Hand-over after the visit to the canteen group

They run 40 canteens and can't find wok cooks. They want a free-standing stir-fry robot with a turning drum wok. One untrained person loads it and starts it, and it seasons, cooks, serves and washes itself. We expect to sell 300 a year.

**Cooking**
- Batches run up to 4 kg.
- The wok goes from cold to 250 °C within two minutes, and briefly to 300 °C for searing.
- Raw food, up to 4 kg at a time, goes in without anyone reaching over the hot wok.
- It doses six dry seasonings, four thick sauces and five thin liquids by recipe.
- It serves into their standard GN 1/2-40 pan, 265 x 325 mm and 40 mm deep.
- Between dishes the wok is rinsed without hands. The wok and whatever touches food must come out for a proper wash.

**Site**
- No gas. Supply is 380 V three-phase with neutral, 15 kW, behind a 32 A fuse.
- Water comes in at G1/2 and waste leaves through 40 mm pipe, both at the back.
- The bay is 1,050 mm wide and 1,100 mm deep. With everything shut, the machine may stand 1,900 mm high.
- Staff roll it out to clean behind it. Their delivery crew and ramp take 210 kg empty.
- The kitchen is steamy and greasy, and staff will hose the machine down with a hand spray.

**Safety**
- A stop button within reach must cut heat, water and all motion.
- Nobody may be hurt by moving parts while loading or wiping.

**Money**
- They will pay about 15,000 euros, so we need a works cost near 7,000. Management allows 50,000 euros for tooling in total.

**Design reasoning**

**What has to turn, and how far**

The wok must face up for seasoning, lean for frying, tip forward to serve and hang mouth-down to be rinsed. That is 0 to 215 degrees on one axis. A linear actuator on a crank can't give more than 180, so the tilt gets a rotary drive.

I choose a wok 350 inside and 309 deep. Leaning 60 degrees it holds about 2/3 x 175² x 309 = 6.3 l, less its rounded corner, so over 5 l. That takes 4 kg.

Drum, wok, stirrer and food come to about 50 kg. Hung from a single column, with the drum's middle 252 from its face, they load one bearing pair with 50 x 9.81 x 0.252 = 124 N m. Two columns carry 250 N each and leave both trunnions free for cables, so I take two. The rim sweeps a radius of 363. With the axis 975 above the floor it clears the drain plate by 30. One loading bin stands above the right column and overhangs its outer side. A second beside it, 202 across, would break the 1,050 width.

**Heat into a wok that spins**

Resistance elements on a spinning wok would need slip rings for 23 A in steam. Induction coils can stay still while the wok turns inside them. They tilt with the drum, so plain cables reach them. The floor coil gives 7 kW and two wall coils 4 kW each.

A spun steel wok of 3 mm weighs about 10 kg. Heating it by 230 K takes 10 x 0.47 x 230 = 1,080 kJ, or about 85 s if 85% of 15 kW arrives. A wall twice as thick would miss two minutes. The wok runs 3 mm inside its insulation, so the spinner must hold it round.

The wok sits on a 40 pilot with six M5 screws and two dowels 66 apart. Hot, it outgrows the stainless spindle by 66 x (12e-6 x 240 - 17e-6 x 60) = 0.12 between the dowels, so its dowel holes are 6.3 for 6. Zirconia washers carry the clamping force across a 3 mm PTFE thermal break.

**Drives**

- **Tilt.** Even with its centre 100 off the axis, 50 kg asks for 49 N m. A 400 W servo through 300:1, limited to 1 N m and with half lost in the worm, gives 1 x 300 x 0.5 = 150 N m at peak; I rate it at 90. The servo has a brake. Each trunnion runs in a 40 mm ball bearing, in a housing on a 6 mm channel inside the column.
- **Wok spin.** Food carried up the wall asks for at most 4 x 9.81 x 0.175 = 7 N m. A 200 W gearmotor of 11 N m and a 2:1 spur pair give 21.
- **Stirrer.** It has the same motor and gear ratio, on a 15 mm shaft through the hollow spindle. A bent-rod hoop lifts the food. A PTFE blade, pressed by three leaf springs, scrapes floor and wall.
- **Bin.** The food's 4 x 9.81 x 0.174 = 7 N m and about 3 for bin and bracket meet a self-locking worm gearmotor of 16.

**Fifteen seasonings over one mouth**

Ten containers at 60 pitch put the outer powders 270 from the middle, outside the mouth. Chutes at 45 degrees would add about 250 of height, and 1,708 would become 1,958, over the limit. So a cup slides under the powder cartridges and carries each dose to one central outlet. Its lead screw gives 6 N, and the 0.3 kg cup needs about 1 N against friction.

Each cartridge has a feed screw that moves 1.1 ml a turn. It plugs onto its motor and pulls out for washing. Four peristaltic pumps in the head handle the sauces. Five more in the cabinet draw thin liquids from 4 l canisters and feed an arm on the left column.

**Sheet, lathe and a small tooling budget**

At 300 a year and 50,000 euros of tooling, the structure is laser-cut and folded 304, TIG-welded. Every sheet is deburred before it is folded and welded, as raw edges would cut whoever wipes them. A die-cast drum cradle would use up much of that budget, so the cradle is a 12 mm aluminium plate with two screwed cheeks. Wok, collar, mouth ring and rear cover are spun. Shafts and housings are turned. Mould money goes to the cartridges, sauce boxes, lids and bin; the shallow bin tray is thermoformed. Its drain hole of 8 would end on the flat carrier below it, so the carrier has a hole of 10 there.

The mass limit shapes the columns. Walls of 6 mm throughout would add 34 kg and save 10 kg of frames, for 214 kg in all. I keep 1.5 mm walls and put 6 mm only behind the bearings.

Generator, servo, gearmotors, pumps, switchgear, touchscreen and castors are bought.

**Water, cables and hands**

The basin drains to the 40 mm pipe. A sloping hood keeps leaks out of the electrical bay, and a 15 high upstand guards the right-hand cable opening in the deck. Coil, thermistor and earth leads enter the drum through the left trunnion, motor, fan and other sensor leads through the right. Each bundle hangs in a loop, laid untwisted at half tilt. That gives 108 degrees each way over 650 mm, or 166 degrees a metre, so I specify cable rated for 180.

The stop button opens a safety relay that drops heat, motors, pumps and water, and the tilt brake closes. Beyond 95 degrees the rim nears fixed parts. There the drum moves only while the start button is held, and it backs off at 35 N m above its own load, about 100 N at the rim. Bin and cup move only with the head's window shut.

**Assembly and service**

Cabinet, columns, nozzle arm and feeder housing are welded first. The drum is built on a bench and held between the columns, and the trunnions go in from both sides. Shims of 0 to 2 a side take up the welded width. Wok and stirrer come out through the mouth after one cap and six screws. The power tray draws out at the back.

**Check against the brief**

- **4 kg batch:** met for food of 0.8 kg a litre or more, which fits the 5 l at the frying angle. Looser food must start with the drum more upright.
- **4 kg of raw food:** met for weight. Met for reach too, as the bin's rim starts 154 to the right of the wok's. The bin holds about 7 l, so leafy greens need two loads or more. Its mouth is about as wide as the wok's opening below it, so whether every piece lands inside is to be tested.
- **250 °C in two minutes:** about 85 s by estimate, or 93 s with the heat held back for the motors; to be tested.
- **300 °C searing:** to be tested. PTFE in blade, seal and thermal break is then above its lasting limit of 260 °C, so searing must stay short, and how long the controller may allow it has to be worked out. Separate limiters open at 320 °C.
- **Six powders, four sauces, five liquids:** met in number; dose accuracy to be tested.
- **GN pan:** met for place and clearance. It stands on the drain plate, and the drum stays 20 above its rim up to the pouring angle of 118 degrees. One pan holds 3.4 l at most, so a full batch needs two. The pan must be taken out before the drum turns on to rinse, or the rim would strike it. A sensor must keep the drum from passing 118 degrees while a pan stands there. That is missed so far: where it can see the pan through steam and grease has to be worked out.
- **Rinse without hands:** missed in part. The water comes by itself, but someone holds the start button for about 4 s each way while the drum turns over, and also while it tips to serve. Behind the shut guard that hand safety needs (below), the drum can do both with no button held. How clean the wok gets is to be tested. **Parts out for washing:** met for wok, stirrer, bin, cartridges, feed screws, sauce boxes and canisters; missed for the dosing cup and the sauce and liquid tubes, which stay in the machine. The cup must come off its nut and rod by hand, and the tubes out of their pumps and fittings. Crimped clips would hold the liquid tubes to their nozzles, so theirs are spring clips that open by hand once the arm's underside is unscrewed. But these tubes climb loose beside the coil leads in the closed left column, so they also need a duct there to be drawn through. How the cup lets go of its nut, how the tubes leave their pumps, and where the duct fits between frame and hoses have to be worked out.
- **Hosing down:** missed at the back, where open vent slots lead to the electrics in cabinet, both columns and head. Those faces may only be wiped. Someone will hose them all the same, so the slots need hose-proof hoods, and the cooling behind them has to be tested. Such hoods open downward, and the cabinet's lower slots lie only 32 below those of its fans, so how to keep warm air from being drawn in again has to be worked out first. Steam and grease are missed too: the fans of cabinet, right column and head pull kitchen air through bare slots past the electrics, so these slots need washable filters. Spray also enters the feeder at its link's slot and can run down into the right column, as the grommet there is 19 wide round a 5 mm cable. A tight cable gland must replace it, and the feeder needs a drain. Front and wok bay are to be tested.
- **Supply:** met. The 32 A fuse carries 13,700 / (1.73 x 380) + 6 = 27 A on the busiest phase, with the heat held back for the motors. Full heat and all motors together would pass the 15 kW by up to 6 x 220 = 1.3 kW, so the controller holds the heat back by what the motors draw, down to 15 - 1.3 = 13.7 kW. The wok then still takes only 1,080 / (0.85 x 13.7) = 93 s. **Water and waste connections:** met, with a G1/2 inlet and a 40 mm pipe at the back.
- **Size:** met, at 935 of 1,050 wide over bin and spray gun, about 990 of 1,100 deep over the hose loop and 1,708 of 1,900 high. The open window reaches about 1,970.
- **Rolling out:** to be tested. On an uneven floor two opposite castors can take nearly all of the loaded 215 kg. Guard and vent hoods may add the 20 kg still free, which makes it (215 + 20) / 2 = 118 kg each. Castors for 120 kg would leave little for an off-centre load, so I take castors for 150. Standing 1,042 apart, two of them bear the load up to (150 / 235 - 0.5) x 1,042 = 144 off their middle.
- **210 kg empty:** 190 by estimate, still without guard and vent hoods; to be weighed with them.
- **Stop and hand safety:** the stop is provided for; to be tested. Hand safety is missed, as wok and stirrer turn in an open mouth within reach. The wok bay needs a guard whose switch stops wok, stirrer, drum and bin when it opens; its shape round the bin's path, its cost and its share of the 20 kg left have to be worked out.
- **One untrained person:** not shown; loading, holding the button and changing pans have to be tried with canteen staff.
- **7,000 euros works cost and 50,000 tooling:** not costed. Folded sheet, the plate cradle, one gearmotor type for two drives and few moulds serve them, but both sums must be costed before release.

Weak spots still to be mended:
- A stirrer jam at the full 40 N m on the scraper's top end brings its arm near the cold proof stress. At 250 °C the steel keeps only about 60% of that, so the arm would bend. The motor's current limit must come down or the arm get thicker, and the limit then needs a test.
- The motor bridge's two dowels and the window hinge's holes may not line up on every machine, so their tolerances need a check.
- The cartridges' inside corners are sharp to clean, so their mould must round them.

The model that follows doesn't yet have the wok bay's guard, the pan sensor, the vent hoods and filters, the feeder's cable gland and drain, the mended stirrer limit or arm, the cartridges' rounded corners, the tube duct, or a cup and tubes that come out by hand. All of them must be in before I release it.

design.py (build123d, millimetres) builds the pieces and their assembly, and ends with product, the parts list, where each made piece names the folder of its shop programs. Its other words: bodies: what moves as one, the first standing still; joins: how the copies of a body hold; joints: a tree, each at 0 in the pose drawn; stops: copies that meet at the end of a range; couples: gears, screws, belts and cables; cables: drawn only; order: each copy with the way it comes from, and how far; show: about six seconds of the product at work; carries: the load of its use; yearly: how many are made in a year; spec: the ratings, loads, sizes and flows of such a product; drives: what moves each axis; tools: tool points with their payload; unit: two parts of one bought reducer or screw. Part 1 of 6:

FILE: design.py
"""Drum-wok stir-fry robot: wheeled cabinet, two columns, tilting induction drum, seasoning head and ingredient feeder."""

import math

from build123d import *


# ---------------------------------------------------------------- main sizes
LINING, PANEL, SKIN, SHEET, TAB, BRACKET, PLATE = 0.8, 1, 1.2, 1.5, 2, 3, 4
LEAD_IN = 0.5
PITCH = {3: 0.5, 4: 0.7, 5: 0.8, 6: 1, 8: 1.25, 10: 1.5, 12: 1.75}
CLEAR = {3: 3.4, 4: 4.5, 5: 5.5, 6: 6.6, 8: 9}

HALF_WIDTH, CORNER = 400, 25
DEPTH, DEPTH_OVERALL = 900, 950  # cabinet, and to the end of the drain
FLOOR_Z, PULL_Z, FASCIA_Z, DECK_Z, TOP_Z = 130, 452, 505, 580, 1240
FOOT, KNEE, BROW = (250, DECK_Z), (110, 838), (200, TOP_Z)  # front of a column, as y and z
BAY_X, BAY_HALF = -48, 252
LEFT_X, RIGHT_X, COVER_DEPTH = -392, 398, 9

TILT_Y, TILT_Z = 510, 975
TILT_POSE, TILT_MOST = 53, 215  # from mouth-up, forward
FRY_TILT = 60  # the wok then holds over 5 l below its lip
WOK_R, WOK_WALL, WOK_FLOOR = 175, 3, -10
WOK_CORNER = 80
MOUTH_Z, SHELL_R = 299, 217
SLIP, SEAL_TAPE = 0.8, 1.1  # the gap between the drum's nested covers, and the free thickness of the sponge tape in it

HEAD_WIDTH, HEAD_HEIGHT, HEAD_CORNER, HEAD_Y, HEAD_Z = 690, 268, 28, 470, 1570
HEAD_DEPTH = 290
CHANNEL_PITCH = 60
POST_D, POST_Y = 28, 705

TIP_X, TIP_Y, TIP_Z, TIP_MOST = 239, 325, 1372, 135

X, Y, Z = Vector(1, 0, 0), Vector(0, 1, 0), Vector(0, 0, 1)
CUT = Mode.SUBTRACT


def aim(point, way, across=None):
    """A place whose z axis points along way."""
    return Plane(origin=point, z_dir=way, x_dir=across).location


def axis_of(place):
    return Plane(place).z_dir


def within(frames, places):
    frames = frames if isinstance(frames, list) else [frames]
    return [frame * place for frame in frames for place in places]


def circle_of(count, radius, z=0, first=0):
    return [Rot(0, 0, first + 360 * k / count) * Pos(radius, 0, z) for k in range(count)]


def corners_of(a, b, z=0):
    return [Pos(i * a / 2, j * b / 2, z) for i in (-1, 1) for j in (-1, 1)]


HERE, FLIP = Location(), Rot(180, 0, 0)
PIVOT = Pos(BAY_X, TILT_Y, TILT_Z)
DRUM = PIVOT * Rot(TILT_POSE, 0, 0)  # z toward the mouth
OUTWARD = [aim((0, 0, 0), X, Y), aim((0, 0, 0), -X, -Y)]  # z out along the tilt axis
RIGHT, LEFT = SIDES = within(PIVOT, OUTWARD)
DRUM_SIDES = within(DRUM, OUTWARD)
HEAD = Pos(BAY_X, HEAD_Y, HEAD_Z)
FEEDER = Pos(TIP_X, TIP_Y, TIP_Z)


# ---------------------------------------------------------------- features
def outline(corners):
    """A sketch through corners (x, y) or (x, y, radius)."""
    with BuildSketch() as sketch:
        Polygon(*[c[:2] for c in corners], align=None)
        for c in corners:
            if len(c) > 2 and c[2]:
                fillet(sketch.vertices().sort_by_distance((c[0], c[1], 0))[0], c[2])
    return sketch.sketch


def rect(x0, x1, y0, y1, r=0):
    return [(x0, y0, r), (x1, y0, r), (x1, y1, r), (x0, y1, r)]


def centred(a, b, r=0):
    return rect(-a / 2, a / 2, -b / 2, b / 2, r)


def at_x(x):
    return Plane.YZ.offset(x)


def at_y(y):
    """Sketches are x and z, and grow toward the front."""
    return Plane.XZ.offset(-y)


def at_z(z):
    return Plane.XY.offset(z)


def plate(plane, corners, thickness, mode=Mode.ADD):
    extrude(plane * outline(corners), thickness, dir=plane.z_dir, mode=mode)


def block(x0, x1, y0, y1, z0, z1, mode=Mode.ADD):
    with Locations(((x0 + x1) / 2, (y0 + y1) / 2, (z0 + z1) / 2)):
        Box(abs(x1 - x0), abs(y1 - y0), abs(z1 - z0), mode=mode)


def boss(d, z0, z1, places=(HERE,), mode=Mode.ADD):
    with Locations(*[place * Pos(0, 0, (z0 + z1) / 2) for place in places]):
        Cylinder(d / 2, abs(z1 - z0), mode=mode)


def holes(places, d, depth=8):
    """Plain holes under the heads of screws at these places."""
    boss(d, -depth, 1, places, CUT)


def drilled(places, d, depth):
    """Blind holes that end in the drill's point."""
    holes(places, d, depth)
    with Locations(*[place * Pos(0, 0, -depth - 0.15 * d) for place in places]):
        Cone(0, d / 2, 0.3 * d, mode=CUT)


def tapped(places, d, depth):
    """Blind threads, drilled three pitches deeper."""
    drilled(places, d - PITCH[d], depth + 3 * PITCH[d])
    holes(places, d, depth)


def slots(plane, centres, length, width, depth, turn=0, mode=CUT):
    with BuildSketch(plane) as sketch:
        with Locations(*centres):
            SlotOverall(length, width, rotation=turn)
    extrude(sketch.sketch, depth, dir=plane.z_dir, mode=mode)


def hexagon(flats, z0, z1, mode=Mode.ADD):
    with BuildSketch(at_z(z0)) as sketch:
        RegularPolygon(flats / 2, 6, major_radius=False)
    extrude(sketch.sketch, z1 - z0, mode=mode)


def revolved(corners, mode=Mode.ADD):
    revolve(Plane.XZ * outline(corners), Axis.Z, mode=mode)


def bent_section(path, t):
    """Section of bent sheet. The metal lies left of the path; a corner's third number is its inside radius, else t."""
    points = [Vector(*p[:2]) for p in path]
    ways = [(b - a).normalized() for a, b in zip(points, points[1:])]
    near, far = [], []
    for k, point in enumerate(points):
        before, after = ways[max(k - 1, 0)], ways[min(k, len(ways) - 1)]
        other = point + Z.cross(before + after) * (t / (1 + before.dot(after)))
        r, turn = path[k][2] if len(path[k]) > 2 else t, before.cross(after).Z
        radii = (0, 0) if abs(turn) < 1e-6 else (r + t, r) if turn > 0 else (r, r + t)
        near.append((point.X, point.Y, radii[0]))
        far.append((other.X, other.Y, radii[1]))
    return near + far[::-1]


def folded(plane, path, t, length):
    plate(plane, bent_section(path, t), length)


def pan(plane, corners, t, heights, r=None):
    """Sheet with a flange of the given height (or 0) on each edge; corners are outside sizes, anticlockwise."""
    r, count = r or t, len(corners)
    points = [Vector(*c[:2]) for c in corners]
    ways = [(points[(k + 1) % count] - points[k]).normalized() for k in range(count)]
    setback = [r + t if h else 0 for h in heights]
    base = [points[k] + (ways[k] * setback[k - 1] - ways[k - 1] * setback[k]) / ways[k - 1].cross(ways[k]).Z for k in range(count)]
    wing = [max(r * math.tan(math.radians(ways[k - 1].get_angle(ways[k])) / 2) - 0.2, 0) if heights[k - 1] and heights[k] else 0 for k in range(count)]
    relief = [2 * t if heights[k - 1] and heights[k] and ways[k - 1].dot(ways[k]) > 0.1 else 0 for k in range(count)]
    plate(plane, [(p.X, p.Y) for p in base], t)
    with BuildSketch() as bend:
        with Locations((0, r + t)):
            Circle(r + t)
            Circle(r, mode=CUT)
        Rectangle(r + t, r + t, align=Align.MIN, mode=Mode.INTERSECT)
    for k, height in enumerate(heights):
        if height:
            after = (k + 1) % count
            length = (base[after] - base[k]).length
            edge = Plane(plane.location * aim(base[after], -ways[k], ways[k].cross(Z)))
            extrude(edge.offset(relief[after]) * bend.sketch, length - relief[k] - relief[after], dir=edge.z_dir)
            plate(edge.offset(-wing[after]), rect(r, r + t, r + t, height), length + wing[k] + wing[after])


def contour(steps, inside=False):
    """Radius and z along a stepped shaft or bore [z, (d, z), (d, z), ...], with a lead-in on each outer corner."""
    sign = -1 if inside else 1
    points, start, rows = [], steps[0], steps[1:]
    for k, (d, end) in enumerate(rows):
        proud = [j < 0 or j == len(rows) or sign * (d - rows[j][0]) >= 2 * LEAD_IN for j in (k - 1, k + 1)]
        r, eased = d / 2, d / 2 - sign * LEAD_IN
        points += [(eased, start), (r, start + LEAD_IN)] if proud[0] else [(r, start)]
        points += [(r, end - LEAD_IN), (eased, end)] if proud[1] else [(r, end)]
        start = end
    return [p for k, p in enumerate(points) if k == 0 or math.dist(p, points[k - 1]) > 1e-6]


def turned(outside, bore=None):
    inner = contour(bore, True) if bore else [(0, outside[0]), (0, outside[-1][1])]
    revolved(contour(outside) + inner[::-1])


# DIN 6885 A keys by width: height, depth in the shaft. A keyed seat is (shaft diameter, key width, key length, z of its middle).
KEY = {5: (5, 3), 6: (6, 3.5), 10: (8, 5)}


def key_place(seat):
    return aim((seat[0] / 2 - KEY[seat[1]][1], 0, seat[3]), X, Z)


def keyseat(seat):
    slots(Plane(key_place(seat)), [(0, 0)], seat[2], seat[1], KEY[seat[1]][0])


def fitted_key(seat):
    slots(Plane(key_place(seat)), [(0, 0)], seat[2], seat[1], KEY[seat[1]][0], mode=Mode.ADD)


def keyway_top(seat):
    return seat[0] / 2 + KEY[seat[1]][0] - KEY[seat[1]][1] + 0.3


def keyway(seat, z0, z1):
    block(0, keyway_top(seat), -seat[1] / 2, seat[1] / 2, z0, z1, CUT)


def grown(size, by):
    return (size[0] + 2 * by, size[1] + 2 * by, size[2] + by)


def tapered(size, z0, z1, draft, mode=Mode.ADD, floor=0, roof=0):
    """A rounded box (width, length, corner radius at z0) that widens upward by draft; floor and roof are the radii of its edges there."""
    with BuildPart() as shape:
        loft([at_z(z0) * outline(centred(*size)), at_z(z1) * outline(centred(*grown(size, (z1 - z0) * math.tan(math.radians(draft)))))], ruled=True)
        for radius, end in ((floor, 0), (roof, -1)):
            if radius:
                fillet(shape.faces().sort_by(Axis.Z)[end].edges(), radius)
    add(shape.part, mode=mode)


def tub(size, height, wall, draft, radius=0):
    tapered(size, 0, height, draft, floor=radius and radius + wall)
    tapered(grown(size, wall * (math.tan(math.radians(draft)) - 1)), wall, height + 1, draft, CUT, floor=radius)


# ---------------------------------------------------------------- parts list
PIECES, PLACES, BODIES = {}, {}, {"frame": []}
SS304, AL6061, AL5052, ACETAL, LAMINATE = "stainless steel 304", "aluminium 6061-T6", "aluminium 5052-H32", "acetal (POM)", "phenolic laminate"
STAINLESS, ALUMINIUM, BLACK, DARK = "stainless steel", "aluminium", "black plastic", "#262626 paint"


def every(name):
    return [f"{name}-{k + 1}" for k in range(len(PLACES[name]))]


def enter(name, entry, places, body):
    PIECES[name], PLACES[name] = entry, places if isinstance(places, list) else [places]
    bodies = body if isinstance(body, list) else [body]
    for k, copy in enumerate(every(name)):
        BODIES.setdefault(bodies[k * len(bodies) // len(PLACES[name])], []).append(copy)


def made(name, places=HERE, body="frame", material=SS304, finish=STAINLESS, **more):
    enter(name, {"folder": name.lower().replace(" ", "_"), "material": material, "finish": finish, **more}, places, body)


def bought(name, what, finish, grams, places, body="frame", **more):
    enter(name, {"bought": what, "finish": finish, "grams": grams, **more}, places, body)


def standard(name, what, places, body="frame"):
    enter(name, {"bought": what, "finish": STAINLESS}, places, body)


def thread(male, d, z0, z1, places=(HERE,), pitch=None):
    return [{"male": male, "d": d, "pitch": pitch or PITCH[d], "from": (p * Pos(0, 0, z0)).position, "to": (p * Pos(0, 0, z1)).position} for p in places]


# ---------------------------------------------------------------- standard parts
SCREW_HEADS = {  # across, high, key
    "ISO4762": {3: (5.5, 3, 2.5), 4: (7, 4, 3), 5: (8.5, 5, 4), 6: (10, 6, 5), 8: (13, 8, 6)},
    "ISO7380": {3: (5.7, 1.65, 2), 4: (7.6, 2.2, 2.5), 5: (9.5, 2.75, 3), 6: (10.5, 3.3, 4), 8: (14, 4.4, 5)},
    "ISO4026": {3: (0, 0, 1.5), 4: (0, 0, 2), 5: (0, 0, 2.5), 6: (0, 0, 3)},
    "TAPPING": {2.9: (5.5, 2.4, 2)},
}
PANEL_NUTS = {8: (1, 11, 3), 12: (1, 17, 4), 16: (1.5, 22, 5), 21: (1.814, 27, 6), 22: (1, 28, 6), 32: (1.5, 39, 6)}  # pitch, flats, height; 21 is G1/2


def make_screw(name):
    kind, size = PIECES[name]["bought"].split()
    d, length = map(float, size.lstrip("M").split("x"))
    across, high, key = SCREW_HEADS[kind][d]
    tip = [(0.1 * d, -length), (d / 2, 0.8 * d - length)] if kind == "TAPPING" else [(0.38 * d, -length), (d / 2, 0.12 * d - length)]
    crown = [(across / 2, 0.9 * high), (0.45 * across, high)] if kind == "ISO4762" else [(across / 2, 0.2 * high), (0.4 * across, 0.65 * high), (0.23 * across, high)]
    with BuildPart() as part:
        revolved([(0, -length), *tip, (d / 2, 0), *([(across / 2, 0), *crown] if high else []), (0, high)])
        hexagon(key, 0.45 * high if high else -0.4 * d, high, CUT)
    return part.part


def make_nut(d, flats, height):
    with BuildPart() as part:
        hexagon(flats, 0, height)
        boss(d, 0, height, mode=CUT)
    return part.part


def make_panel_nut(d):
    return make_nut(d, *PANEL_NUTS[d][1:])


def panel_unit(name, what, finish, grams, places, d, wall):
    """A bought unit whose threaded neck passes through a panel, and its nut behind."""
    pitch, flats, height = PANEL_NUTS[d]
    bought(name, what, finish, grams, places, threads=thread(True, d, 0, -10, pitch=pitch))
    size = "G1/2" if d == 21 else f"M{d}x{pitch}"
    bought(f"{name} nut", f"panel nut {size}", STAINLESS, round((0.866 * flats**2 - 0.785 * d**2) * height * 0.0079, 1), within(places, [Pos(0, 0, -wall) * FLIP]), threads=thread(False, d, 0, height, pitch=pitch))


CLINCH, RIVET_NUT_D = {3: (4.2, 6.35, 1.5), 4: (5.4, 7.9, 2)}, 6  # hole, body, height


def behind(screws, depth):
    """Places on the far face of what these screws pass through."""
    return within(screws, [Pos(0, 0, -depth) * FLIP])


def make_clinch_nut(d):
    hole, across, high = CLINCH[d]
    with BuildPart() as part:
        boss(hole + 0.04, -1.4, 0)
        boss(across, 0, high)
        boss(d, -1.4, high, mode=CUT)
    return part.part


def clinch_nuts(name, d, places):
    bought(name, f"self-clinching nut M{d}, knurled, hardened stainless", STAINLESS, 0.15 * d, places, threads=thread(False, d, -1.4, CLINCH[d][2]))


def make_rivet_nut():
    with BuildPart() as part:  # the bulge behind the wall is left out
        boss(RIVET_NUT_D + 0.04, -10, 0)
        boss(4, -10, 0, mode=CUT)
        boss(4.6, -4, 0, mode=CUT)
    return part.part


def make_ring(bore, outside, width):
    with BuildPart() as part:
        boss(outside, 0, width)
        boss(bore, 0, width, mode=CUT)
    return part.part


def make_inner_ring(bore, outside, width):
    return make_ring(bore, bore + 0.32 * (outside - bore), width)


def make_outer_ring(bore, outside, width):
    return make_ring(bore + 0.32 * (outside - bore) + 0.1, outside, width)


def make_lip_seal(bore, outside, width):
    r, rim = bore / 2, outside / 2
    with BuildPart() as part:
        revolved([(r + 1, 0), (rim, 0), (rim, width), (rim - 1.5, width), (rim - 1.5, 2), (r + 2.2, 2), (r + 1.5, width - 1), (r, width - 1), (r, width - 2)])
    return part.part


def make_key(seat):
    with BuildPart() as part:
        slots(Plane.XY, [(0, 0)], seat[2], seat[1], KEY[seat[1]][0], mode=Mode.ADD)
    return part.part


def make_bush(bore, length):
    with BuildPart() as part:
        boss(bore + 2, -length, 0)
        boss(bore + 6, 0, 1)
        boss(bore + 0.08, -length, 1, mode=CUT)
    return part.part


def make_grommet(hole, wall):
    r = hole / 2
    with BuildPart() as part:
        revolved([(r - 2.5, 1.5), (r + 2, 1.5, 1), (r + 2, 0), (r, 0), (r, -wall), (r + 0.6, -wall), (r - 0.5, -wall - 1.5), (r - 2.5, -wall - 1.5)])
    return part.part


def make_fan(size, spacing, screw, depth=25):
    with BuildPart() as part:
        plate(Plane.XY, centred(size, size, 5), depth)
        boss(size - 5, 0, depth, mode=CUT)
        boss(0.4 * size, 2, depth - 2)
        with Locations(*[place * Rot(40, 0, 0) for place in circle_of(7, 0.32 * size, depth / 2)]):
            Box(0.32 * size, 0.16 * size, 1.5)
        boss(screw, 0, depth, corners_of(spacing, spacing), CUT)
    return part.part


BOARD, BOARD_T, STANDOFF = (160, 90), 1.6, 8
BOARD_HOLES = corners_of(BOARD[0] - 10, BOARD[1] - 10)
OUTPUT_SOCKETS, SERVICE_SOCKETS = [(13 * (k - 4.5), -38) for k in range(10)], [(19 * (k - 3), 37) for k in range(7)]


def bare_board():
    with BuildPart() as part:
        plate(Plane.XY, centred(*BOARD), BOARD_T)
        boss(3.2, 0, BOARD_T, BOARD_HOLES, CUT)
    return part.part


def make_controller_board():
    return bare_board()


def make_dosing_board():
    return bare_board()


def make_standoff():
    with BuildPart() as part:
        hexagon(5.5, 0, STANDOFF)
        boss(3, -5, 0)
        boss(3, 2, STANDOFF, mode=CUT)
    return part.part


# ---------------------------------------------------------------- cabinet
TUBE, TUBE_WALL, TUBE_R = 25, 1.5, 3  # welded frame
FRAME_X = HALF_WIDTH - SKIN - TUBE / 2
FRAME_Y = (34 + TUBE / 2, DEPTH - SKIN - TUBE / 2)
FLOOR_TOP, DECK_UNDER = FLOOR_Z + SHEET, DECK_Z - SHEET
FRAME_Z = (FLOOR_TOP + TUBE / 2, DECK_UNDER - TUBE / 2)
LEG_LENGTH, CROSS_LENGTH, RAIL_LENGTH = DECK_UNDER - FLOOR_TOP, 2 * FRAME_X - TUBE, FRAME_Y[1] - FRAME_Y[0] - TUBE
SIDE_FRONT, BACK_Y = 28, DEPTH - SKIN
DOOR_GAP, DOOR_Z, PULL_HEIGHT = 1.5, FLOOR_Z + 1, 51.5
HINGE_X, HINGE_Y, HINGE_ROD = FRAME_X, 15, 6
HINGE_LENGTH = FASCIA_Z - FLOOR_Z + 2 * BRACKET
PULL_SECTION = [(0, 0), (CORNER, 0), (CORNER, PULL_HEIGHT), (3, PULL_HEIGHT), (10, 28)]
CASTOR_X, CASTOR_Y, CASTOR_PLATE, WHEEL_D, TRAIL = 348, (75, 850), (62, 94), 100, 35
PAD_T = 8  # castor pads and lower hinge tabs
CASTOR_HEIGHT = FLOOR_Z - PAD_T
BASIN_HALF, BASIN_Y, BASIN_Z = 232, (66, 830), 510
DRAIN_X, DRAIN_Y, DRAIN_D, DRAIN_BEND, DRAIN_Z = -245, 760, 40, 80, 370  # 40 mm waste pipe
# The wok pours at y 310 to 345, into a GN 1/2-40 pan (265 x 325) that stands on the drain plate, against the rack's back
# and between its wires. Up to POUR_TILT the drum stays 20 above the pan's rim. The rack holds the plates.
POUR_TILT = 118
RACK_X, RACK_Y, RACK_HEIGHT, RACK_WIRE = (-278, 138), (82, 224), 12, (3, 256)
RACK_BARS, RACK_FOOT_D, RACK_WIRE_BEND = range(-254, RACK_X[1] - 10, 78), 6, 5
RACK_WIRE_Z = RACK_HEIGHT + RACK_WIRE[0] / 2
PARTITION_Y = 430  # between the wet and the electrical bay
HOOD_X, HOOD_Z, HOOD_END = -215, (445, 460), 205  # a wall and a sloping roof keep basin, drain and hoses from the electrical bay
HOOD_WAYS, HOOD_WAY_D = [aim((HOOD_X, y, z), -X) for y, z in ((700, 400), (600, 380))], 32
BOOSTER, BOOSTER_SCREWS = Pos(-305, 702, FLOOR_TOP), corners_of(84, 60, 3)
TRAY_Z = FLOOR_TOP + TUBE + TAB

CASTORS = [Pos(side * CASTOR_X, y, CASTOR_HEIGHT) for y in CASTOR_Y for side in (-1, 1)]
CASTOR_HOLES = [p * FLIP for p in corners_of(42, 72, -PLATE)]
WHEEL = aim((0, -TRAIL, WHEEL_D / 2 - CASTOR_HEIGHT), X)
SILLS = [aim((side * FRAME_X, FRAME_Y[0] + TUBE / 2, FRAME_Z[0]), Y, X) for side in (1, -1)]
CROSS = {(j, k): aim((-CROSS_LENGTH / 2, FRAME_Y[j], FRAME_Z[k]), X, Y) for j in (0, 1) for k in (0, 1)}
HINGES = [Pos(side * HINGE_X, HINGE_Y, 0) for side in (1, -1)]
HINGE_SCREWS = [aim((0, y, FLOOR_Z - PAD_T), -Z) for y in (53, 103)]
CATCH = aim((0, FRAME_Y[0] - TUBE / 2, FRAME_Z[0]), -Y, X)
CATCH_SCREWS = [Pos(x, 0, 2) for x in (-48, 48)]
BACK_SCREWS = [aim((x, DEPTH, z), Y) for x in (-350, -240, -190, 80, 350) for z in FRAME_Z]
TRAY_SCREWS = [Pos(x, FRAME_Y[1], TRAY_Z) for x in (-100, 250)]
TRAY_FOOT_SCREWS = [aim((x, 506, FLOOR_Z), -Z) for x in (-130, 310)]
FRAME_EARTH = Pos(-205, FRAME_Y[1], FLOOR_TOP + TUBE)
TUBE_WAY, LEFT_WAY, RIGHT_WAY = [(Pos(x, y, DECK_Z), (a, b, 10)) for x, y, a, b in ((-344, 395, 52, 90), (-344, 725, 52, 190), (303, 735, 124, 230))]
UPSTAND, UPSTAND_HEIGHT = grown(RIGHT_WAY[1], 4), 15  # inside, round the way into the electrical bay
JET, JET_GASKET, JET_LIFT = Pos(BAY_X, 700, BASIN_Z + SKIN), (16, 22, 2), 1.6  # the gasket is squeezed by a fifth
CLIPS = [aim((-304, 0, 543), -Y, X), aim((301, 0, 562), -Y, X)]
CABINET_FANS = [aim((x, BACK_Y, 378), -Y, X) for x in (170, 40)]
MAINS_GLAND, WATER_INLET = aim((330, DEPTH, 612), Y, X), aim((-315, BACK_Y, 260), -Y, X)
CABINET_FAN_SCREWS = within(CABINET_FANS, [p * FLIP for p in corners_of(105, 105, -SKIN)])
LIQUID_X = [140 * k for k in range(-2, 3)]
LIQUID_PUMPS = [aim((75 * k - 178, PARTITION_Y, 390), -Y, X) for k in range(5)]
BREAKER_WINDOW, BREAKER_OPENING, BREAKER_DEPTH = aim((265, PARTITION_Y, 380), -Y, X), (166, 56), 66.5  # behind the right door
BREAKER_SCREWS = corners_of(197, 56, 3)
PUMP_SCREWS, LIQUID_PUMP_SCREWS = ([Pos(x, y, 3), Pos(-x, -y, 3)] for x, y in ((21, 24), (29, 32)))
CABINET_BOARD = aim((0, PARTITION_Y + SHEET, 260), Y, -X)


def frame_tube(length):
    plate(Plane.XY, centred(TUBE, TUBE, TUBE_R), length)
    plate(Plane.XY, centred(*grown((TUBE, TUBE, TUBE_R), -TUBE_WALL)), length, CUT)


def make_leg():
    with BuildPart() as part:
        frame_tube(LEG_LENGTH)
    return part.part


def make_deck_rail():
    with BuildPart() as part:
        frame_tube(RAIL_LENGTH)
    return part.part


def make_side_sill():
    with BuildPart() as part:
        frame_tube(RAIL_LENGTH)
        holes(within(SILLS[0].inverse() * HINGES[0], HINGE_SCREWS), RIVET_NUT_D, 14)
    return part.part


def make_front_rail():
    with BuildPart() as part:
        frame_tube(CROSS_LENGTH)
        holes(within(CROSS[0, 0].inverse() * CATCH, CATCH_SCREWS), RIVET_NUT_D)
    return part.part


def make_rear_rail():
    with BuildPart() as part:
        frame_tube(CROSS_LENGTH)
        holes(within(CROSS[1, 0].inverse(), BACK_SCREWS + TRAY_SCREWS + [FRAME_EARTH]), RIVET_NUT_D)
    return part.part


def make_cabinet_floor():
    with BuildPart() as part:
        plate(at_z(FLOOR_Z), rect(SKIN - HALF_WIDTH, HALF_WIDTH - SKIN, FRAME_Y[0] - TUBE / 2, BACK_Y), SHEET)
        holes(within(CASTORS, CASTOR_HOLES), 12, PLATE + PAD_T + SHEET)
        holes(TRAY_FOOT_SCREWS, CLEAR[5])
        holes(within(HINGES, HINGE_SCREWS), RIVET_NUT_D + 2, 12)
        holes(within(BOOSTER, BOOSTER_SCREWS), CLINCH[4][0])
        holes([Pos(HOOD_X - 30, y, FLOOR_TOP) for y in (480, 660, 840)], 12)  # weep holes of the plumbing bay
    return part.part


def make_cabinet_side():
    with BuildPart() as part:
        plate(at_x(-PANEL / 2), rect(SIDE_FRONT, BACK_Y, FLOOR_Z, FASCIA_Z - 1), PANEL)
    return part.part


def make_fascia():
    r = CORNER - SKIN
    with BuildPart() as part:
        folded(at_z(FASCIA_Z), [(-HALF_WIDTH, BACK_Y), (-HALF_WIDTH, 0, r), (HALF_WIDTH, 0, r), (HALF_WIDTH, BACK_Y)], SKIN, DECK_UNDER - FASCIA_Z)
    return part.part


def make_deck():
    with BuildPart() as part:
        plate(at_z(DECK_UNDER), [(-HALF_WIDTH, 0, CORNER), (HALF_WIDTH, 0, CORNER), (HALF_WIDTH, DEPTH), (-HALF_WIDTH, DEPTH)], SHEET)
        plate(at_z(DECK_UNDER), rect(BAY_X - BASIN_HALF, BAY_X + BASIN_HALF, *BASIN_Y, 2), SHEET, CUT)
        for place, size in (TUBE_WAY, LEFT_WAY, RIGHT_WAY):
            plate(Plane(place), centred(*size), -SHEET, CUT)
    return part.part


def make_deck_upstand():
    """Turns back wash water that runs in under the column's cover. Its seam and its foot are welded tight; the beads are left out"""
    x, y, r = UPSTAND[0] / 2 + SKIN, UPSTAND[1] / 2 + SKIN, UPSTAND[2]
    with BuildPart() as part:
        folded(Plane.XY, [(x, 0.1), (x, y, r), (-x, y, r), (-x, -y, r), (x, -y, r), (x, -0.1)], SKIN, UPSTAND_HEIGHT)
    return part.part


def make_edge_strip(size):
    with BuildPart() as part:
        for lip, z in ((3, 0), (0, -SHEET), (0.6, -2 * SHEET)):
            plate(at_z(z), centred(*grown(size, lip)), SHEET)
        plate(at_z(-2 * SHEET), centred(*grown(size, -1.5)), 3 * SHEET, CUT)
    return part.part


def make_basin():
    """Its corners are welded shut and its rim is welded to the deck all round; the beads are left out"""
    with BuildPart() as part:
        pan(at_z(BASIN_Z), rect(BAY_X - BASIN_HALF - SKIN, BAY_X + BASIN_HALF + SKIN, BASIN_Y[0] - SKIN, BASIN_Y[1] + SKIN), SKIN, [DECK_UNDER - BASIN_Z] * 4)
        holes([Pos(DRAIN_X, DRAIN_Y, BASIN_Z + SKIN)], DRAIN_D - 2 * TAB)
        holes([JET], 16.5)
    return part.part


def make_drain_pipe():
    with BuildPart() as part:
        with BuildLine():
            FilletPolyline((0, 0, 0), (0, 0, DRAIN_Z - BASIN_Z), (0, DEPTH_OVERALL - DRAIN_Y, DRAIN_Z - BASIN_Z), radius=DRAIN_BEND)
        with BuildSketch():
            Circle(DRAIN_D / 2)
            Circle(DRAIN_D / 2 - TAB, mode=CUT)
        sweep()
    return part.part


def make_strainer():
    with BuildPart() as part:
        revolved([(0, -25), (16, -25), (17.5, 0), (32, 0), (32, 1), (16.5, 1), (15, -24), (0, -24)])
        holes(circle_of(8, 10, -24) + [Pos(0, 0, -24)], 5)
    return part.part


def make_drain_plate():
    half, top = BASIN_HALF - 1, DECK_Z + SHEET
    with BuildPart() as part:
        folded(at_y(BASIN_Y[1] - 3), [(half, top - 22), (half, top), (-half, top), (-half, top - 22)], SHEET, BASIN_Y[1] - BASIN_Y[0] - 6)
        plate(at_z(DECK_Z), rect(2 * SHEET - half, half - 2 * SHEET, 30, 843, 4), SHEET)
        rows = [*range(424, 660, 18), *range(108, 200, 30)]
        slots(at_z(DECK_Z), [(80 * k, y) for k in range(-2, 3) for y in rows], 68, 6, SHEET)
        holes([Pos(0, JET.position.Y, top)], 30)
        slots(at_z(DECK_Z), [(-180, 775)], 30, 14, SHEET)  # finger slot
    return part.part


def make_drain_plate_rib():
    half = BASIN_HALF - 1 - SHEET
    with BuildPart() as part:
        plate(at_y(BRACKET / 2), [(-half, -20), (half, -20), (half, 0, 3), (-half, 0, 3)], BRACKET)
    return part.part


def make_dish_rack():
    with BuildPart() as part:
        folded(at_x(RACK_X[0]), [(RACK_Y[1], 0), (RACK_Y[1], RACK_HEIGHT), (RACK_Y[0], RACK_HEIGHT), (RACK_Y[0], 0)], TAB, RACK_X[1] - RACK_X[0])
        bars = [RACK_X[0] + 2, *RACK_BARS, RACK_X[1] - 2]
        for left, right in zip(bars, bars[1:]):
            for y in range(RACK_Y[0] + 10, RACK_Y[1] - 40, 42):
                plate(at_z(RACK_HEIGHT - TAB), rect(left + 3, right - 3, y, y + 38, 2), TAB, CUT)
    return part.part


def make_rack_wire():
    d, span = RACK_WIRE
    with BuildPart() as part:
        with BuildLine():
            FilletPolyline((0, 0, 0), (0, 0, RACK_WIRE_Z), (0, span, RACK_WIRE_Z), (0, span, 0), radius=RACK_WIRE_BEND)
        with BuildSketch():
            Circle(d / 2)
        sweep()
    return part.part


def make_rack_foot():
    with BuildPart() as part:
        boss(RACK_FOOT_D, 0, RACK_HEIGHT - TAB)
    return part.part


CLIP_BAR = (5, 22)


def make_fascia_clip():
    with BuildPart() as part:
        plate(Plane.XY, centred(39, 27, 4), BRACKET)
        slots(Plane.XY, [(x, y) for x in (-10, 10) for y in (-6, 6)], 12, 4, BRACKET)
    return part.part


def make_clip_bar():
    with BuildPart() as part:
        boss(CLIP_BAR[0], 0, CLIP_BAR[1])
    return part.part


def make_castor_pad():
    with BuildPart() as part:
        plate(Plane.XY, centred(*CASTOR_PLATE, 5), PAD_T)
        holes(CASTOR_HOLES, 8, 14)
    return part.part


def make_castor_plate():
    with BuildPart() as part:
        plate(at_z(-PLATE), centred(*CASTOR_PLATE, 8), PLATE)
        revolved([(0, -PLATE), (26, -PLATE), (26, -12, 4), (0, -12)])
        holes(CASTOR_HOLES, CLEAR[8])
    return part.part


def make_castor_fork():
    axle = WHEEL.position.Z
    with BuildPart() as part:
        plate(at_x(-25), [(24, -15), (-27, -15), (-TRAIL - 13, axle - 13, 11), (-TRAIL + 12, axle - 13, 11), (24, -36, 10)], 50)
        plate(at_y(30), rect(-22, 22, -110, -19, 3), 90, CUT)
        boss(46, -15, -12.1)
        boss(10, -33, 33, [WHEEL])
        boss(19, 25, 31, [WHEEL, WHEEL * FLIP])
        folded(at_x(-14), [(22, -19), (42, -19), (52, -30), (70, -30)], 2.5, 28)  # brake pedal
    return part.part


def make_castor_wheel():
    r = WHEEL_D / 2
    with BuildPart() as part:
        half = [(5.05, 21.5), (12, 21.5), (12, 9), (34, 9), (37, 16), (r, 16, 7)]
        revolved(half + [(c[0], -c[1], *c[2:]) for c in half[::-1]])
    return part.part


def door_skin(side):
    with BuildPart() as part:
        folded(at_z(DOOR_Z), [(DOOR_GAP, CORNER), (DOOR_GAP, 0), (HALF_WIDTH, 0, CORNER - SKIN), (HALF_WIDTH, CORNER + 0.5)], SKIN, PULL_Z - DOOR_Z)
        if side < 0:
            mirror(about=Plane.YZ, mode=Mode.REPLACE)
    return part.part


def make_right_door():
    return door_skin(1)


def make_left_door():
    return door_skin(-1)


def make_door_liner():
    half, start, end = (PULL_Z - DOOR_Z) / 2, DOOR_GAP + 2 * SKIN, HINGE_X + 7
    with BuildPart() as part:
        folded(at_x(start), [(SKIN, -half), (CORNER, -half), (CORNER, half), (SKIN, half)], SKIN, end - start)
        plate(at_z(-half), [(HALF_WIDTH - CORNER, SKIN), (end, SKIN), (end, 11)], 2 * half, CUT)
        boss(HINGE_ROD + 0.1, -half, half, HINGES[:1], CUT)
    return part.part


def pull_strip(side):
    with BuildPart() as part:
        plate(at_x(DOOR_GAP), PULL_SECTION, HALF_WIDTH - DOOR_GAP)
        plate(Plane.XY, [(0, 0), (HALF_WIDTH, 0, CORNER), (HALF_WIDTH, 2 * CORNER), (0, 2 * CORNER)], PULL_HEIGHT, Mode.INTERSECT)
        boss(HINGE_ROD + 0.2, 0, PULL_HEIGHT, HINGES[:1], CUT)
        if side < 0:
            mirror(about=Plane.YZ, mode=Mode.REPLACE)
    return part.part


def make_right_pull_strip():
    return pull_strip(1)


def make_left_pull_strip():
    return pull_strip(-1)


def make_hinge_rod():
    with BuildPart() as part:
        boss(HINGE_ROD, 0, HINGE_LENGTH)
    return part.part


def make_upper_hinge_tab():
    reach = FRAME_Y[0] - TUBE / 2 - HINGE_Y
    with BuildPart() as part:
        plate(at_z(FASCIA_Z), [(-7, -7, 6.5), (7, -7, 6.5), (7, reach), (-7, reach)], BRACKET)
        holes([Pos(0, 0, FASCIA_Z + BRACKET)], HINGE_ROD + 2)
    return part.part


def make_lower_hinge_tab():
    with BuildPart() as part:
        plate(at_z(FLOOR_Z - PAD_T), rect(-7, 7, -7, 111, 6.5), PAD_T)
        holes([Pos(0, 0, FLOOR_Z)], HINGE_ROD + 2)
        holes(HINGE_SCREWS, CLEAR[4])
    return part.part


def make_door_catch():
    with BuildPart() as part:
        plate(Plane.XY, centred(110, 16, 3), 2)
        plate(Plane.XY, centred(80, 16, 2), FRAME_Y[0] - TUBE / 2 - CORNER)
        holes(CATCH_SCREWS, CLEAR[4])
    return part.part


def make_back_panel():
    with BuildPart() as part:
        plate(at_y(DEPTH), rect(HOOD_X - 1, HALF_WIDTH, FLOOR_Z, DECK_UNDER - 0.5, 2), SKIN)
        slots(at_y(DEPTH), [(fan.position.X, fan.position.Z + 9 * k) for fan in CABINET_FANS for k in range(-5, 6)], 90, 6, SKIN)
        slots(at_y(DEPTH), [(x, 240 + 11 * k) for x in (70, 170, 270) for k in range(-5, 6)], 90, 6, SKIN)
        holes(BACK_SCREWS + CABINET_FAN_SCREWS, CLEAR[4])
    return part.part


def make_plumbing_panel():
    with BuildPart() as part:
        plate(at_y(DEPTH), rect(-HALF_WIDTH, HOOD_X - 2, FLOOR_Z, DECK_UNDER - 0.5, 2), SKIN)
        holes(BACK_SCREWS, CLEAR[4])
        holes([aim((DRAIN_X, DEPTH, DRAIN_Z), Y)], DRAIN_D + 3)
        holes([WATER_INLET], 21.5)
    return part.part


def make_bay_hood():
    """Its seams to the floor, the partition and the deck rail are welded tight; the beads are left out"""
    front = PARTITION_Y + SHEET
    with BuildPart() as part:
        folded(at_y(BACK_Y), [(HOOD_END, DECK_UNDER - TUBE), (HOOD_END, HOOD_Z[1]), (HOOD_X, HOOD_Z[0]), (HOOD_X, FLOOR_TOP)], LINING, BACK_Y - front)
        block(HOOD_X - 1, HOOD_X + 2, BACK_Y - TUBE, BACK_Y, FLOOR_TOP, FLOOR_TOP + TUBE, CUT)
        plate(at_x(HOOD_X - 1), [(front, FLOOR_TOP), (front + 29, FLOOR_TOP), (front + 29, FLOOR_TOP + SHEET), (front + 2, FLOOR_TOP + SHEET), (front, FLOOR_TOP + SHEET + 2)], 3, CUT)
        holes(HOOD_WAYS, HOOD_WAY_D)
    return part.part


def make_partition():
    half = CROSS_LENGTH / 2 - 2
    with BuildPart() as part:
        folded(at_x(-half), [(PARTITION_Y, BASIN_Z - 10), (PARTITION_Y, FLOOR_TOP), (PARTITION_Y + 30, FLOOR_TOP)], SHEET, 2 * half)
        holes(LIQUID_PUMPS, 39)
        plate(Plane(BREAKER_WINDOW), centred(*BREAKER_OPENING, 0.5), -SHEET, CUT)
        holes(within(BREAKER_WINDOW, BREAKER_SCREWS), CLEAR[4])
        holes(within(LIQUID_PUMPS, LIQUID_PUMP_SCREWS) + within(CABINET_BOARD, BOARD_HOLES), CLINCH[3][0])
    return part.part


DOORS = ["right door", "left door"]
CASTOR = "swivel castor with brake, 100 mm polyurethane wheel, 150 kg"
made("Cabinet floor")
made("Leg", [Pos(side * FRAME_X, y, FLOOR_TOP) for y in FRAME_Y for side in (1, -1)])
made("Side sill", SILLS)
made("Front rail", [CROSS[0, 0], CROSS[0, 1]])
made("Rear rail", [CROSS[1, 0], CROSS[1, 1]])
made("Deck rail", [aim((x, FRAME_Y[0] + TUBE / 2, FRAME_Z[1]), Y, X) for x in (FRAME_X, -FRAME_X, BAY_X + BAY_HALF, BAY_X - BAY_HALF)])
made("Cabinet side", [Pos(side * (HALF_WIDTH - SKIN + PANEL / 2), 0, 0) for side in (1, -1)])
made("Fascia")
made("Deck")
made("Deck upstand", RIGHT_WAY[0])
made("Basin")
made("Partition")
made("Back panel")
made("Plumbing panel")
made("Bay hood")
made("Drain pipe", Pos(DRAIN_X, DRAIN_Y, BASIN_Z))
made("Drain plate", Pos(BAY_X, 0, 0))
made("Drain plate rib", [Pos(BAY_X, y, DECK_Z) for y in (225, 400, 675)])
made("Rack foot", [Pos(x, RACK_Y[0] + 50 + 42 * (k % 2), DECK_Z + SHEET) for k, x in enumerate(RACK_BARS)])
made("Dish rack", Pos(0, 0, DECK_Z + SHEET))
made("Rack wire", [Pos(x, 35, DECK_Z + SHEET) for x in (-241, -196, 78, 101)])
made("Fascia clip", CLIPS)
made("Clip bar", within(CLIPS, [aim((0, -CLIP_BAR[1] / 2, BRACKET + CLIP_BAR[0] / 2), Y)]))
made("Castor pad", CASTORS)
made("Right door", body=DOORS[0])
made("Left door", body=DOORS[1])
made("Door liner", [Pos(0, 0, (DOOR_Z + PULL_Z) / 2) * Rot(0, turn, 0) for turn in (0, 180)], DOORS, "stainless steel 430")
made("Right pull strip", Pos(0, 0, PULL_Z), DOORS[0], "aluminium 6063-T6", ALUMINIUM)
made("Left pull strip", Pos(0, 0, PULL_Z), DOORS[1], "aluminium 6063-T6", ALUMINIUM)
made("Hinge rod", within(HINGES, [Pos(0, 0, FLOOR_Z - BRACKET)]), DOORS)
made("Upper hinge tab", HINGES)
made("Lower hinge tab", HINGES)
bought("Upper door bush", "flanged polymer bush 6 x 8 x 3", BLACK, 1, within(HINGES, [Pos(0, 0, FASCIA_Z) * FLIP]), material=ACETAL)
bought("Lower door bush", "flanged polymer bush 6 x 8 x 3, thrust face", BLACK, 1, within(HINGES, [Pos(0, 0, FLOOR_Z)]), material=ACETAL)
bought("Door catch", "double magnetic push-to-open catch, 30 N a door", BLACK, 40, CATCH)  # its plungers are drawn latched and fixed
bought("Strainer", "basket strainer for a 40 mm waste", STAINLESS, 35, Pos(DRAIN_X, DRAIN_Y, BASIN_Z + SKIN))
bought("Castor plate", CASTOR, STAINLESS, 300, CASTORS)
bought("Castor fork", CASTOR, STAINLESS, 380, CASTORS, [f"fork {k + 1}" for k in range(4)])
bought("Castor wheel", CASTOR, "#8d8f80 plastic", 240, within(CASTORS, [WHEEL]), [f"wheel {k + 1}" for k in range(4)])
RIVET_NUTS = [place * Pos(0, 0, -grip) for places, grip in (
    (within(HINGES, HINGE_SCREWS), PAD_T + SHEET), (within(CATCH, CATCH_SCREWS), 2), (BACK_SCREWS[1::2] + BACK_SCREWS[::2], SKIN), (TRAY_SCREWS, TAB), ([FRAME_EARTH], 0)) for place in places]
bought("Rivet nut", "knurled flush-head rivet nut M4, stainless", STAINLESS, 1.2, RIVET_NUTS, threads=thread(False, 4, -4, -10))
standard("Castor screw", "ISO7380 M8x12", within(CASTORS, CASTOR_HOLES))
standard("Hinge tab screw", "ISO7380 M4x20", within(HINGES, HINGE_SCREWS))
standard("Catch screw", "ISO7380 M4x12", within(CATCH, CATCH_SCREWS))
standard("Back panel screw", "ISO7380 M4x12", BACK_SCREWS)

# ---------------------------------------------------------------- power tray and plumbing
POWER_RAIL, POWER_RAIL_LENGTH, TRAY_X = Pos(85, 590, TRAY_Z), 540, (-190, 365)
BREAKER_RAIL, BREAKER_RAIL_LENGTH = BREAKER_WINDOW * Pos(0, 0, -BREAKER_DEPTH), 165
GENERATOR, GENERATOR_SIZE, GENERATOR_SCREWS = Pos(170, 768, TRAY_Z), (300, 190, 140), corners_of(322, 150, 2)
EARTH_STUD = Pos(352, 660, TRAY_Z)
BREAKERS = {  # place along the rail, size, grams, finish, type
    "Main switch": (46, (72, 86, 76), 350, "red plastic", "clip-on switch-disconnector, 4 poles 63 A, padlockable"),
    "Breaker": (-27, (72, 86, 76), 480, "white plastic", "clip-on residual-current circuit breaker, 4 poles, C32 30 mA"),
    "Control breaker": (-73, (18, 86, 76), 130, "white plastic", "clip-on circuit breaker, 1 pole + N, C10"),
}
SWITCHGEAR = {
    "Mains terminals": (232, (60, 60, 50), 180, "grey plastic", "clip-on terminal block set, 3L + N + PE, 10 mm2 57 A"),
    "Mains filter": (152, (85, 120, 100), 1200, ALUMINIUM, "clip-on three-phase mains filter 400 V 50 A"),
    "Heat contactor": (80, (45, 86, 95), 400, "dark grey plastic", "clip-on contactor, 3 poles 40 A, coil 24 V"),
    "Motor contactor": (28, (45, 78, 86), 330, "dark grey plastic", "clip-on contactor, 3 poles 12 A, 20 A a pole at 48 V DC, coil 24 V"),
    "Motor supply": (-56, (110, 125, 150), 2400, ALUMINIUM, "clip-on power supply 220 V to 48 V 960 W"),
    "Logic supply": (-150, (63, 125, 114), 1000, ALUMINIUM, "clip-on power supply 220 V to 24 V 240 W"),
    "Dosing relay": (-197, (18, 80, 70), 70, "dark grey plastic", "clip-on relay with guided contacts, 2 poles 10 A, coil 24 V"),
    "Pump relay": (-221, (18, 80, 70), 60, "dark grey plastic", "clip-on motor relay 16 A with free-wheeling diode, coil 24 V"),
    "Safety relay": (-248, (23, 100, 115), 190, "yellow plastic", "clip-on two-channel safety relay 24 V with reset input"),
}


def rail_screws(length):
    spans = math.ceil(length / 200)
    return [Pos((length - 20) * (k / spans - 0.5), 0, 1) for k in range(spans + 1)]


TRAY_HOLES = [Pos(p.position.X, p.position.Y, TRAY_Z) for p in (
    *within(POWER_RAIL, rail_screws(POWER_RAIL_LENGTH)), *within(GENERATOR, GENERATOR_SCREWS), EARTH_STUD)]


def make_din_rail(length):
    """EN 60715 top-hat rail, 35 x 7.5."""
    half = [(13.5, 0), (13.5, 6.5), (17.5, 6.5), (17.5, 7.5), (12.5, 7.5), (12.5, 1)]
    with BuildPart() as part:
        plate(at_x(-length / 2), half + [(-y, z) for y, z in half[::-1]], length)
        holes(rail_screws(length), CLEAR[4])
    return part.part


def make_din_module(name):
    """A case that clips on EN 60715 rail, with a row of terminals on each shoulder."""
    width, length, height = {**BREAKERS, **SWITCHGEAR, **DRIVERS}[name][1]
    with BuildPart() as part:
        block(-width / 2, width / 2, -length / 2, length / 2, 4, height - 12)
        block(-width / 2, width / 2, 16 - length / 2, length / 2 - 16, height - 12, height)
        block(-width / 2, width / 2, -17.5, 17.5, 6.5, 7.5, CUT)
        block(-width / 2, width / 2, -17, 17, 4, 6.5, CUT)
        holes([Pos(width * k / 8, side * (length / 2 - 8), height - 12) for k in (-3, -1, 1, 3) for side in (-1, 1)], 3.6, 3)
    return part.part


def make_power_tray():
    with BuildPart() as part:
        folded(at_x(TRAY_X[0]), [(BACK_Y - 2, TRAY_Z), (520, TRAY_Z), (520, FLOOR_TOP + TAB), (496, FLOOR_TOP + TAB)], TAB, TRAY_X[1] - TRAY_X[0])
        holes(TRAY_SCREWS, CLEAR[4])
        holes(TRAY_HOLES + TRAY_FOOT_SCREWS, CLINCH[4][0])
        plate(Plane(GENERATOR), centred(280, 150, 15), -TAB, CUT)
    return part.part

def make_breaker_bracket():
    back = -BREAKER_DEPTH
    with BuildPart() as part:
        folded(at_y(38), [(106, -SHEET), (86, -SHEET), (86, back), (-86, back), (-86, -SHEET), (-106, -SHEET)], SHEET, 76)
        holes(BREAKER_SCREWS + within(Pos(0, 0, back), rail_screws(BREAKER_RAIL_LENGTH)), CLINCH[4][0])
    return part.part


def make_breaker_window():
    """Its gasketed lid swings up; drawn shut as one piece"""
    with BuildPart() as part:
        plate(Plane.XY, centred(210, 84, 5), 3)
        plate(at_z(3), centred(182, 76, 6), 22)
        plate(Plane.XY, centred(177, 71, 4), 22.5, CUT)
        boss(7, -70, 70, [aim((0, 38, 8), X)])
        holes(BREAKER_SCREWS, CLEAR[4])
    return part.part


def make_induction_generator():
    width, length, height = GENERATOR_SIZE
    with BuildPart() as part:
        plate(Plane.XY, centred(width + 40, length, 4), 2)
        plate(Plane.XY, centred(width, length, 4), height)
        with Locations(*[(16 * k, length / 2, 50) for k in range(-8, 9)]):
            Box(10, 60, 70, mode=CUT)
        holes(GENERATOR_SCREWS, CLEAR[4])
    return part.part


def make_booster_pump():
    shaft = aim((0, 0, 42), Y)
    with BuildPart() as part:
        plate(Plane.XY, centred(98, 76, 5), 3)
        block(-20, 20, -30, 30, 3, 20)
        boss(62, -80, 35, [shaft])
        boss(74, 35, 80, [shaft])
        boss(14, -50, 50, [aim((0, 58, 42), X)])
        holes(BOOSTER_SCREWS, CLEAR[4])
    return part.part


def make_earth_lug():
    with BuildPart() as part:
        plate(Plane.XY, rect(-5, 5, -18, 5, 4), 1)
        block(-3, 3, -18, -9, 1, 6)
        holes([Pos(0, 0, 1)], 4.3)
    return part.part


def pump_case(flange, head, motor, screws):
    """head and motor are each a diameter and a length."""
    plate(Plane.XY, centred(*flange, 4), 3)
    revolved([(0, 3), (head[0] / 2, 3), (head[0] / 2, head[1], 4), (0, head[1])])
    boss(motor[0], -motor[1], 0)
    holes(screws, CLEAR[3])


def make_liquid_pump():
    with BuildPart() as part:
        pump_case((70, 76), (60, 35), (38, 66), LIQUID_PUMP_SCREWS)
        boss(6, 0, 40, [aim((0, 0, 13), Y), Pos(0, 10, 5)])
    return part.part


def make_canister():
    with BuildPart() as part:
        plate(Plane.XY, centred(120, 200, 20), 200)
        fillet(part.edges().group_by(Axis.Z)[-1], 15)
        boss(50, 200, 222)
        plate(at_z(2), centred(116, 196, 18), 184, CUT)
        boss(9, 180, 222, mode=CUT)
    return part.part


def make_water_valve():
    """G1/2 inlet; both outlets shut without current, so no hose stands under pressure while the machine is off."""
    with BuildPart() as part:
        boss(21, -24, 0)
        hexagon(30, 0, 8)
        block(-16, 16, -14, 14, 8, 60)
        boss(30, 14, 52, [aim((0, 0, 36), way) for way in (Y, -Y)])
        boss(10, 60, 74, [Pos(x, 0, 0) for x in (-9, 9)])
        boss(13, -24, 6, mode=CUT)
    return part.part


def make_mains_gland():
    with BuildPart() as part:
        boss(32, -12, 0)
        hexagon(36, 0, 6)
        revolved([(0, 6), (17, 6), (17, 30, 6), (0, 30)])
        boss(18.5, -12, 30, mode=CUT)
    return part.part


def make_wash_jet():
    with BuildPart() as part:
        boss(16, -14, 0)
        hexagon(22, 0, 8)
        revolved([(0, 8), (7, 8), (7, 50), (11, 52), (11, 68, 5), (0, 68)])
        boss(5, -14, 68, mode=CUT)
    return part.part


made("Power tray", material="galvanised steel DX51D", finish="zinc steel")
bought("Power rail", f"DIN rail TS35 x 7.5, {POWER_RAIL_LENGTH} long", "zinc steel", 175, POWER_RAIL)
for module, (along, _, grams, colour, kind) in SWITCHGEAR.items():
    bought(module, kind, colour, grams, POWER_RAIL * Pos(along, 0, 0))
made("Breaker bracket", BREAKER_WINDOW)
bought("Breaker rail", f"DIN rail TS35 x 7.5, {BREAKER_RAIL_LENGTH} long", "zinc steel", 55, BREAKER_RAIL)
for module, (along, _, grams, colour, kind) in BREAKERS.items():
    bought(module, kind, colour, grams, BREAKER_RAIL * Pos(along, 0, 0))
bought("Breaker window", "hinged breaker window for 9 modules, IP65", "clear", 130, BREAKER_WINDOW)
bought("Induction generator", "two-zone induction generator 380 V 15 kW with fan, RS-485", ALUMINIUM, 7500, GENERATOR)
bought("Booster pump", "diaphragm water pump 24 V 36 W", BLACK, 750, BOOSTER)
bought("Earth lug", "earth ring terminal M4, 6 mm2", "copper", 3, [EARTH_STUD, FRAME_EARTH])
bought("Liquid pump", "peristaltic pump 24 V 10 W, 600 ml/min", "white plastic", 210, LIQUID_PUMPS)
bought("Canister", "food canister 4 l with pierced cap", "white plastic", 220, [Pos(x, 230, FLOOR_TOP) for x in LIQUID_X], material="PP")
bought("Cabinet fan", "fan 120 x 25, 24 V 5 W", BLACK, 160, CABINET_FANS, threads=thread(False, 4, 0, 25, corners_of(105, 105)))
panel_unit("Water valve", "double solenoid water valve G1/2 with flow meter, normally closed, 24 V 2 x 6 W", "brass", 420, WATER_INLET, 21, SKIN)
panel_unit("Mains gland", "cable gland M32", BLACK, 40, MAINS_GLAND, 32, SHEET)
panel_unit("Wash jet", "full-cone wash nozzle M16", STAINLESS, 90, JET * Pos(0, 0, JET_LIFT), 16, JET_LIFT + SKIN)
bought("Jet gasket", "flat rubber gasket 16 x 22 x 2", "black rubber", 0.5, JET, material="rubber FKM")
bought("Left edge strip", "rubber edge grommet strip, 470 long", "black rubber", 8, LEFT_WAY[0], material="rubber EPDM")
bought("Right edge strip", "rubber edge grommet strip, 690 long", "black rubber", 12, RIGHT_WAY[0], material="rubber EPDM")
standard("Power tray screw", "ISO7380 M4x12", TRAY_SCREWS)
standard("Power rail screw", "ISO7380 M4x6", within(POWER_RAIL, rail_screws(POWER_RAIL_LENGTH)))
standard("Equipment screw", "ISO4762 M4x8", within(GENERATOR, GENERATOR_SCREWS) + within(BOOSTER, BOOSTER_SCREWS))
standard("Breaker rail screw", "ISO7380 M4x6", within(BREAKER_RAIL, rail_screws(BREAKER_RAIL_LENGTH)))
standard("Breaker window screw", "ISO7380 M4x10", within(BREAKER_WINDOW, BREAKER_SCREWS))
clinch_nuts("Breaker clinch nut", 4, behind(PLACES["Breaker rail screw"], 1 + SHEET) + behind(PLACES["Breaker window screw"], 3 + 2 * SHEET))
clinch_nuts("Floor clinch nut", 4, behind(within(BOOSTER, BOOSTER_SCREWS), 3 + SHEET))
standard("Earth screw", "ISO4762 M4x6", EARTH_STUD * Pos(0, 0, 1))
standard("Liquid pump screw", "ISO7380 M3x6", within(LIQUID_PUMPS, LIQUID_PUMP_SCREWS))
standard("Frame earth screw", "ISO4762 M4x12", FRAME_EARTH * Pos(0, 0, 1))
clinch_nuts("Partition clinch nut", 3, behind(PLACES["Liquid pump screw"], 3 + SHEET) + behind(within(CABINET_BOARD, BOARD_HOLES), SHEET))
clinch_nuts("Tray clinch nut", 4, behind(TRAY_HOLES, TAB) + behind(TRAY_FOOT_SCREWS, SHEET + TAB))
standard("Tray foot screw", "ISO7380 M4x6", TRAY_FOOT_SCREWS)
standard("Cabinet fan screw", "ISO7380 M4x10", CABINET_FAN_SCREWS)

# ---------------------------------------------------------------- columns
COLUMN = [(DEPTH, DECK_Z), (DEPTH, TOP_Z), BROW, KNEE, FOOT]
WALL_IN = BAY_HALF + SHEET  # from the middle of the bay to the inside of a column
POST_X = WALL_IN + POST_D / 2
CONTROLS_X, SCREEN_X, SCREEN = -343, 296, (163, 258)
PILASTER, PILASTER_DEPTH = [(844, DECK_Z), (844, 1052), (498, 1052), (462, 1020), (462, DECK_Z)], 17
